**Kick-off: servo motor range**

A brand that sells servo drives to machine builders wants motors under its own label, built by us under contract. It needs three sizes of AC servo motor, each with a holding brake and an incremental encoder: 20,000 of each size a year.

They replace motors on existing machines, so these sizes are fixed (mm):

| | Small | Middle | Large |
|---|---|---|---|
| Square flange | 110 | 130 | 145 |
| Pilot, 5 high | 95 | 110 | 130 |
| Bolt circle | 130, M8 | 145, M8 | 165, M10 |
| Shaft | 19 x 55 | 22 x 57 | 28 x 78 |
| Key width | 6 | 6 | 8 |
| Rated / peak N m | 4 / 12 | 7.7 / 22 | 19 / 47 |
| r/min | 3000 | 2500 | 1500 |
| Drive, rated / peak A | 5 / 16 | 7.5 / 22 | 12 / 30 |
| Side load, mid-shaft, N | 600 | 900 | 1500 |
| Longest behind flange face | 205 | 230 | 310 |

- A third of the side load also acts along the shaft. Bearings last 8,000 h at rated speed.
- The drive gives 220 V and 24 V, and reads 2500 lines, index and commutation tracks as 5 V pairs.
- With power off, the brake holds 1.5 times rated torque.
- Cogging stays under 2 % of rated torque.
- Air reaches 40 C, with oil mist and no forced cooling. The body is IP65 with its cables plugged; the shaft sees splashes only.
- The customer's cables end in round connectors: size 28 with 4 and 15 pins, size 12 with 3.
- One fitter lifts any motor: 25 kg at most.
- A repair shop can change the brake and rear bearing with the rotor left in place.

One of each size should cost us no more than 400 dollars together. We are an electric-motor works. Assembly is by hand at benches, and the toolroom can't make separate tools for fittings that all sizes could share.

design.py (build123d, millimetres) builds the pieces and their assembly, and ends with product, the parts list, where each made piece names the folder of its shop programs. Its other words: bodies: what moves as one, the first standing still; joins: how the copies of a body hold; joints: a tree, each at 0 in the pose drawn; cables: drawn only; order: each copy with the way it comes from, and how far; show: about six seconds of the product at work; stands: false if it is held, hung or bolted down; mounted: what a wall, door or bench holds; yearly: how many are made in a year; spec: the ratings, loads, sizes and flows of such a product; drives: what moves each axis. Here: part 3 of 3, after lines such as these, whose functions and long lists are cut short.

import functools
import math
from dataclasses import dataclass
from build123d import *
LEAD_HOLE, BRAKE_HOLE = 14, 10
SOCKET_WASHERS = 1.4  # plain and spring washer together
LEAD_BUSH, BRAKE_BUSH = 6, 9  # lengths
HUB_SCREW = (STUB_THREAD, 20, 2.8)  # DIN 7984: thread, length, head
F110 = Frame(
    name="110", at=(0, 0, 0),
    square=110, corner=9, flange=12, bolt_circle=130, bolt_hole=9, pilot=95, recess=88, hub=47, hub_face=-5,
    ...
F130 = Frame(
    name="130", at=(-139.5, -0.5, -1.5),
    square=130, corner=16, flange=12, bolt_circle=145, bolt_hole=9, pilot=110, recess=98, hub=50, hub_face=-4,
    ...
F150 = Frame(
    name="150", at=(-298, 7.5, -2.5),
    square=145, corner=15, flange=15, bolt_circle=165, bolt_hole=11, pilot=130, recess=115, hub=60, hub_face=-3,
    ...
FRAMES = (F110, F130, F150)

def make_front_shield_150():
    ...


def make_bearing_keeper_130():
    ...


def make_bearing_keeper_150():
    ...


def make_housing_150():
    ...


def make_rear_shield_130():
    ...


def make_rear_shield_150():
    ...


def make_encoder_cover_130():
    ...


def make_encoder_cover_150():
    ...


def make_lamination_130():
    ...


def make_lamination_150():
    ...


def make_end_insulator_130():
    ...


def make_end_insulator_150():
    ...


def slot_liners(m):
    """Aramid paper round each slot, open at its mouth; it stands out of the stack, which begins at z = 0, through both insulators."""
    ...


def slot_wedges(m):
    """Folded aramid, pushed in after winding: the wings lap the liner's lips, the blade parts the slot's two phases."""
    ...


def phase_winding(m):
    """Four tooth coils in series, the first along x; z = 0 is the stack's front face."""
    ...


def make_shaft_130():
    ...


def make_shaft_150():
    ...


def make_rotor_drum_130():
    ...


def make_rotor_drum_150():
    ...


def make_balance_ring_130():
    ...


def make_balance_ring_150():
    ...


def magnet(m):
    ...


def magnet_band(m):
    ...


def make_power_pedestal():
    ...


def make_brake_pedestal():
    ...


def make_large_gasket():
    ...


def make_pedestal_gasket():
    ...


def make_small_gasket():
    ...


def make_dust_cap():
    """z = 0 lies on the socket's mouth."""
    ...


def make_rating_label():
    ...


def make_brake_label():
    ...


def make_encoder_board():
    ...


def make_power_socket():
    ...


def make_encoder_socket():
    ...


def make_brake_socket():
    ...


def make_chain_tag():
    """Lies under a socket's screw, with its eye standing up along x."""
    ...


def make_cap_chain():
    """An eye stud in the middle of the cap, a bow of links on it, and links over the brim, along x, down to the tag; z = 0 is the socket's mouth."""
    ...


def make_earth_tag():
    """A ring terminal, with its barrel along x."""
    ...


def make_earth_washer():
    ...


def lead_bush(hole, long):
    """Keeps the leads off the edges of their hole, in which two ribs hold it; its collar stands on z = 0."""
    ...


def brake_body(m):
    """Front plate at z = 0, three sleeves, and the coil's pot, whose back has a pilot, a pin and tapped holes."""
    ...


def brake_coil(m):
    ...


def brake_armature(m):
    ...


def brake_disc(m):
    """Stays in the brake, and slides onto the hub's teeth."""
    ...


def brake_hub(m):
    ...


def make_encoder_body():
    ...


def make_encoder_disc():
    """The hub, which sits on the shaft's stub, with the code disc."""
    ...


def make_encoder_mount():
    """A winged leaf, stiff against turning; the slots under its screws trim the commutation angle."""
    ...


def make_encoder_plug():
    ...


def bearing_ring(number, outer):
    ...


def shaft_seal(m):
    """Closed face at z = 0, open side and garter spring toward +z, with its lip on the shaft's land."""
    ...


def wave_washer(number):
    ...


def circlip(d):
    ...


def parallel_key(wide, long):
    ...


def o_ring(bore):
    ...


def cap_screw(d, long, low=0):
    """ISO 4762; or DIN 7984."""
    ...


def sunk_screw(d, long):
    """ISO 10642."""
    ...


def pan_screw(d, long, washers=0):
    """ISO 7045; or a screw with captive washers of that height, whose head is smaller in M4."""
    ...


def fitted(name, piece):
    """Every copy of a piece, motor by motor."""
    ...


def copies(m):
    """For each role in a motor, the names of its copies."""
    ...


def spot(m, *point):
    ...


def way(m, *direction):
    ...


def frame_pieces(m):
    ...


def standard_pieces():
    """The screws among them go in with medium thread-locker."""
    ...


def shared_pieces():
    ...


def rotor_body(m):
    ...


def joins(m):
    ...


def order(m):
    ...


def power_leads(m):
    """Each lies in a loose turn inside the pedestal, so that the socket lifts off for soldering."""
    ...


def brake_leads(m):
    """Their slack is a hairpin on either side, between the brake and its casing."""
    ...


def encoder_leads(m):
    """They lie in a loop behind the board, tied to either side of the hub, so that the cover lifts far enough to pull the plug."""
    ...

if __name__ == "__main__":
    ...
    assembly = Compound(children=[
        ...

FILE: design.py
        *fitted("Rear shield 130", make_rear_shield_130()),  # Rear shield 130
        *fitted("Encoder cover 130", make_encoder_cover_130()),  # Encoder cover 130
        *fitted("Bearing keeper 130", make_bearing_keeper_130()),  # Bearing keeper 130
        *fitted("Lamination 130", make_lamination_130()),  # Lamination 130
        *fitted("End insulator 130", make_end_insulator_130()),  # End insulator 130
        *fitted("Shaft 130", make_shaft_130()),  # Shaft 130
        *fitted("Rotor drum 130", make_rotor_drum_130()),  # Rotor drum 130
        *fitted("Balance ring 130", make_balance_ring_130()),  # Balance ring 130
        *fitted("Slot liners 130", slot_liners(F130)),  # Slot liners 130
        *fitted("Slot wedges 130", slot_wedges(F130)),  # Slot wedges 130
        *fitted("Phase winding 130", phase_winding(F130)),  # Phase winding 130
        *fitted("Magnet 130", magnet(F130)),  # Magnet 130
        *fitted("Magnet band 130", magnet_band(F130)),  # Magnet band 130
        *fitted("Brake body 130", brake_body(F130)),  # Brake body 130
        *fitted("Brake coil 130", brake_coil(F130)),  # Brake coil 130
        *fitted("Brake armature 130", brake_armature(F130)),  # Brake armature 130
        *fitted("Brake disc 130", brake_disc(F130)),  # Brake disc 130
        *fitted("Brake hub 130", brake_hub(F130)),  # Brake hub 130
        *fitted("Shaft seal 130", shaft_seal(F130)),  # Shaft seal 130
        *fitted("Wave washer 130", wave_washer(F130.rear_bearing)),  # Wave washer 130
        *fitted("Housing 150", make_housing_150()),  # Housing 150
        *fitted("Front shield 150", make_front_shield_150()),  # Front shield 150
        *fitted("Rear shield 150", make_rear_shield_150()),  # Rear shield 150
        *fitted("Encoder cover 150", make_encoder_cover_150()),  # Encoder cover 150
        *fitted("Bearing keeper 150", make_bearing_keeper_150()),  # Bearing keeper 150
        *fitted("Lamination 150", make_lamination_150()),  # Lamination 150
        *fitted("End insulator 150", make_end_insulator_150()),  # End insulator 150
        *fitted("Shaft 150", make_shaft_150()),  # Shaft 150
        *fitted("Rotor drum 150", make_rotor_drum_150()),  # Rotor drum 150
        *fitted("Balance ring 150", make_balance_ring_150()),  # Balance ring 150
        *fitted("Slot liners 150", slot_liners(F150)),  # Slot liners 150
        *fitted("Slot wedges 150", slot_wedges(F150)),  # Slot wedges 150
        *fitted("Phase winding 150", phase_winding(F150)),  # Phase winding 150
        *fitted("Magnet 150", magnet(F150)),  # Magnet 150
        *fitted("Magnet band 150", magnet_band(F150)),  # Magnet band 150
        *fitted("Brake body 150", brake_body(F150)),  # Brake body 150
        *fitted("Brake coil 150", brake_coil(F150)),  # Brake coil 150
        *fitted("Brake armature 150", brake_armature(F150)),  # Brake armature 150
        *fitted("Brake disc 150", brake_disc(F150)),  # Brake disc 150
        *fitted("Brake hub 150", brake_hub(F150)),  # Brake hub 150
        *fitted("Shaft seal 150", shaft_seal(F150)),  # Shaft seal 150
        *fitted("Wave washer 150", wave_washer(F150.rear_bearing)),  # Wave washer 150
        *fitted("Power pedestal", make_power_pedestal()),  # Power pedestal
        *fitted("Brake pedestal", make_brake_pedestal()),  # Brake pedestal
        *fitted("Large gasket", make_large_gasket()),  # Large gasket
        *fitted("Pedestal gasket", make_pedestal_gasket()),  # Pedestal gasket
        *fitted("Small gasket", make_small_gasket()),  # Small gasket
        *fitted("Dust cap", make_dust_cap()),  # Dust cap
        *fitted("Rating label", make_rating_label()),  # Rating label
        *fitted("Brake label", make_brake_label()),  # Brake label
        *fitted("Encoder board", make_encoder_board()),  # Encoder board
        *fitted("Encoder body", make_encoder_body()),  # Encoder body
        *fitted("Encoder disc", make_encoder_disc()),  # Encoder disc
        *fitted("Encoder mount", make_encoder_mount()),  # Encoder mount
        *fitted("Encoder plug", make_encoder_plug()),  # Encoder plug
        *fitted("Power socket", make_power_socket()),  # Power socket
        *fitted("Brake socket", make_brake_socket()),  # Brake socket
        *fitted("Encoder socket", make_encoder_socket()),  # Encoder socket
        *fitted("Cap chain", make_cap_chain()),  # Cap chain
        *fitted("Chain tag", make_chain_tag()),  # Chain tag
        *fitted("Earth tag", make_earth_tag()),  # Earth tag
        *fitted("Earth washer", make_earth_washer()),  # Earth washer
        *fitted("Power lead bush", lead_bush(LEAD_HOLE, LEAD_BUSH)),  # Power lead bush
        *fitted("Brake lead bush", lead_bush(BRAKE_HOLE, BRAKE_BUSH)),  # Brake lead bush
        *fitted("Bearing 6203 inner ring", bearing_ring(6203, outer=False)),  # Bearing 6203 inner ring
        *fitted("Bearing 6203 outer ring", bearing_ring(6203, outer=True)),  # Bearing 6203 outer ring
        *fitted("Bearing 6204 inner ring", bearing_ring(6204, outer=False)),  # Bearing 6204 inner ring
        *fitted("Bearing 6204 outer ring", bearing_ring(6204, outer=True)),  # Bearing 6204 outer ring
        *fitted("Bearing 6205 inner ring", bearing_ring(6205, outer=False)),  # Bearing 6205 inner ring
        *fitted("Bearing 6205 outer ring", bearing_ring(6205, outer=True)),  # Bearing 6205 outer ring
        *fitted("Bearing 6204 C3 inner ring", bearing_ring(6204, outer=False)),  # Bearing 6204 C3 inner ring
        *fitted("Bearing 6204 C3 outer ring", bearing_ring(6204, outer=True)),  # Bearing 6204 C3 outer ring
        *fitted("Bearing 6205 C3 inner ring", bearing_ring(6205, outer=False)),  # Bearing 6205 C3 inner ring
        *fitted("Bearing 6205 C3 outer ring", bearing_ring(6205, outer=True)),  # Bearing 6205 C3 outer ring
        *fitted("Bearing 6207 C3 inner ring", bearing_ring(6207, outer=False)),  # Bearing 6207 C3 inner ring
        *fitted("Bearing 6207 C3 outer ring", bearing_ring(6207, outer=True)),  # Bearing 6207 C3 outer ring
        *fitted("Circlip 20", circlip(20)),  # Circlip 20
        *fitted("Circlip 22", circlip(22)),  # Circlip 22
        *fitted("Circlip 25", circlip(25)),  # Circlip 25
        *fitted("Circlip 28", circlip(28)),  # Circlip 28
        *fitted("Circlip 32", circlip(32)),  # Circlip 32
        *fitted("Circlip 35", circlip(35)),  # Circlip 35
        *fitted("Key 6x14", parallel_key(6, 14)),  # Key 6x14
        *fitted("Key 6x32", parallel_key(6, 32)),  # Key 6x32
        *fitted("Key 8x20", parallel_key(8, 20)),  # Key 8x20
        *fitted("Key 8x50", parallel_key(8, 50)),  # Key 8x50
        *fitted("Key 10x22", parallel_key(10, 22)),  # Key 10x22
        *fitted("O-ring 69", o_ring(69)),  # O-ring 69
        *fitted("O-ring 82", o_ring(82)),  # O-ring 82
        *fitted("O-ring 98", o_ring(98)),  # O-ring 98
        *fitted("O-ring 100", o_ring(100)),  # O-ring 100
        *fitted("O-ring 116", o_ring(116)),  # O-ring 116
        *fitted("O-ring 118", o_ring(118)),  # O-ring 118
        *fitted("O-ring 132", o_ring(132)),  # O-ring 132
        *fitted("O-ring 134", o_ring(134)),  # O-ring 134
        *fitted("Cap screw M5x16", cap_screw(5, 16)),  # Cap screw M5x16
        *fitted("Cap screw M5x20", cap_screw(5, 20)),  # Cap screw M5x20
        *fitted("Cap screw M5x30", cap_screw(5, 30)),  # Cap screw M5x30
        *fitted("Cap screw M5x35", cap_screw(5, 35)),  # Cap screw M5x35
        *fitted("Cap screw M6x16", cap_screw(6, 16)),  # Cap screw M6x16
        *fitted("Cap screw M6x30", cap_screw(6, 30)),  # Cap screw M6x30
        *fitted("Sunk screw M4x25", sunk_screw(4, 25)),  # Sunk screw M4x25
        *fitted("Sunk screw M4x30", sunk_screw(4, 30)),  # Sunk screw M4x30
        *fitted("Sunk screw M5x30", sunk_screw(5, 30)),  # Sunk screw M5x30
        *fitted("Pan screw M2x5", pan_screw(2, 5)),  # Pan screw M2x5
        *fitted("Pan screw M3x5", pan_screw(3, 5)),  # Pan screw M3x5
        *fitted("Pan screw M3x8", pan_screw(3, 8)),  # Pan screw M3x8
        *fitted("Cover screw", pan_screw(4, 45)),  # Cover screw
        *fitted("Earth screw", pan_screw(4, 6)),  # Earth screw
        *fitted("Encoder hub screw", cap_screw(*HUB_SCREW)),  # Encoder hub screw
        *fitted("Power socket screw", pan_screw(4, 35, SOCKET_WASHERS)),  # Power socket screw
        *fitted("Encoder socket screw", pan_screw(3, 10)),  # Encoder socket screw
        *fitted("Brake socket screw", pan_screw(2.5, 25)),  # Brake socket screw
    ])

product = {
    "name": "AC servo motors 110, 130 and 150 with brake",
    "yearly": 20000,
    "pieces": {**frame_pieces(F110), **frame_pieces(F130), **frame_pieces(F150), **shared_pieces(), **standard_pieces()},
    "bodies": {"frame": [], **{f"rotor {m.name}": rotor_body(m) for m in FRAMES}},
    "joins": [join for m in FRAMES for join in joins(m)],
    "joints": [{"name": f"shaft {m.name}", "type": "hinge", "on": "frame", "moves": f"rotor {m.name}", "at": spot(m, 0, 0, 0), "axis": way(m, 0, 0, -1)} for m in FRAMES],
    "drives": [{"joint": f"shaft {m.name}", "by": [copies(m)["windings"][0], copies(m)["magnets"][0]], "rated": m.rating[0], "peak": m.rating[1], "speed": 6 * m.rating[2], "brake": True} for m in FRAMES],
    # Supplies, all from the drive and its cabinet, which are left out; its stop circuit takes the torque away and drops the brake's relay.
    #   Phases U, V, W and earth: 220 V, 5, 7.5 and 12 A, and 16, 22 and 30 A for seconds; power socket, four leads of 1.5 mm2, star winding.
    #   The drive's fuse and its limit on current over time protect leads and winding.
    #   Brake: 24 V DC, 0.6, 0.92 and 1.86 A; brake socket, two leads of 0.5 mm2.
    #   Encoder: 5 V DC, 0.25 A; encoder socket, fifteen leads to the board's plug: shield, supply, and the pairs A, B, Z, U, V, W.
    "cables": [run for m in FRAMES for leads in (power_leads, brake_leads, encoder_leads) for run in leads(m)],
    "order": [step for m in FRAMES for step in order(m)],
    "show": [
        {"move": {"shaft 110": 360}, "seconds": 1},
        {"move": {"shaft 130": -360}, "seconds": 1},
        {"move": {"shaft 150": 360}, "seconds": 1},
        {"move": {"shaft 110": 1440, "shaft 130": 720, "shaft 150": 1080}, "seconds": 2},
        {"move": {"shaft 110": 1080, "shaft 130": 360, "shaft 150": 720}, "seconds": 1},
    ],
    "stands": False,  # at work each motor is bolted to its machine by the flange
    "mounted": [copies(m)["front shield"][0] for m in FRAMES],
    "spec": {
        "grams": 37200,
        "volts": 220,
        "ip": 65,  # of the body, with its sockets plugged; the shaft's lip seal keeps out splashes only
        "mates": [[copies(m)["front shield"][0], f"PCD {m.bolt_circle}"] for m in FRAMES],
        "loads": [load for m in FRAMES for load in (
            {"on": copies(m)["shaft"][0], "newtons": m.shaft_load, "way": [0, 0, -1], "at": spot(m, 0, 0, -m.shaft_out / 2)},
            {"joint": f"shaft {m.name}", "newton_metres": m.rating[1]})],
    },
}
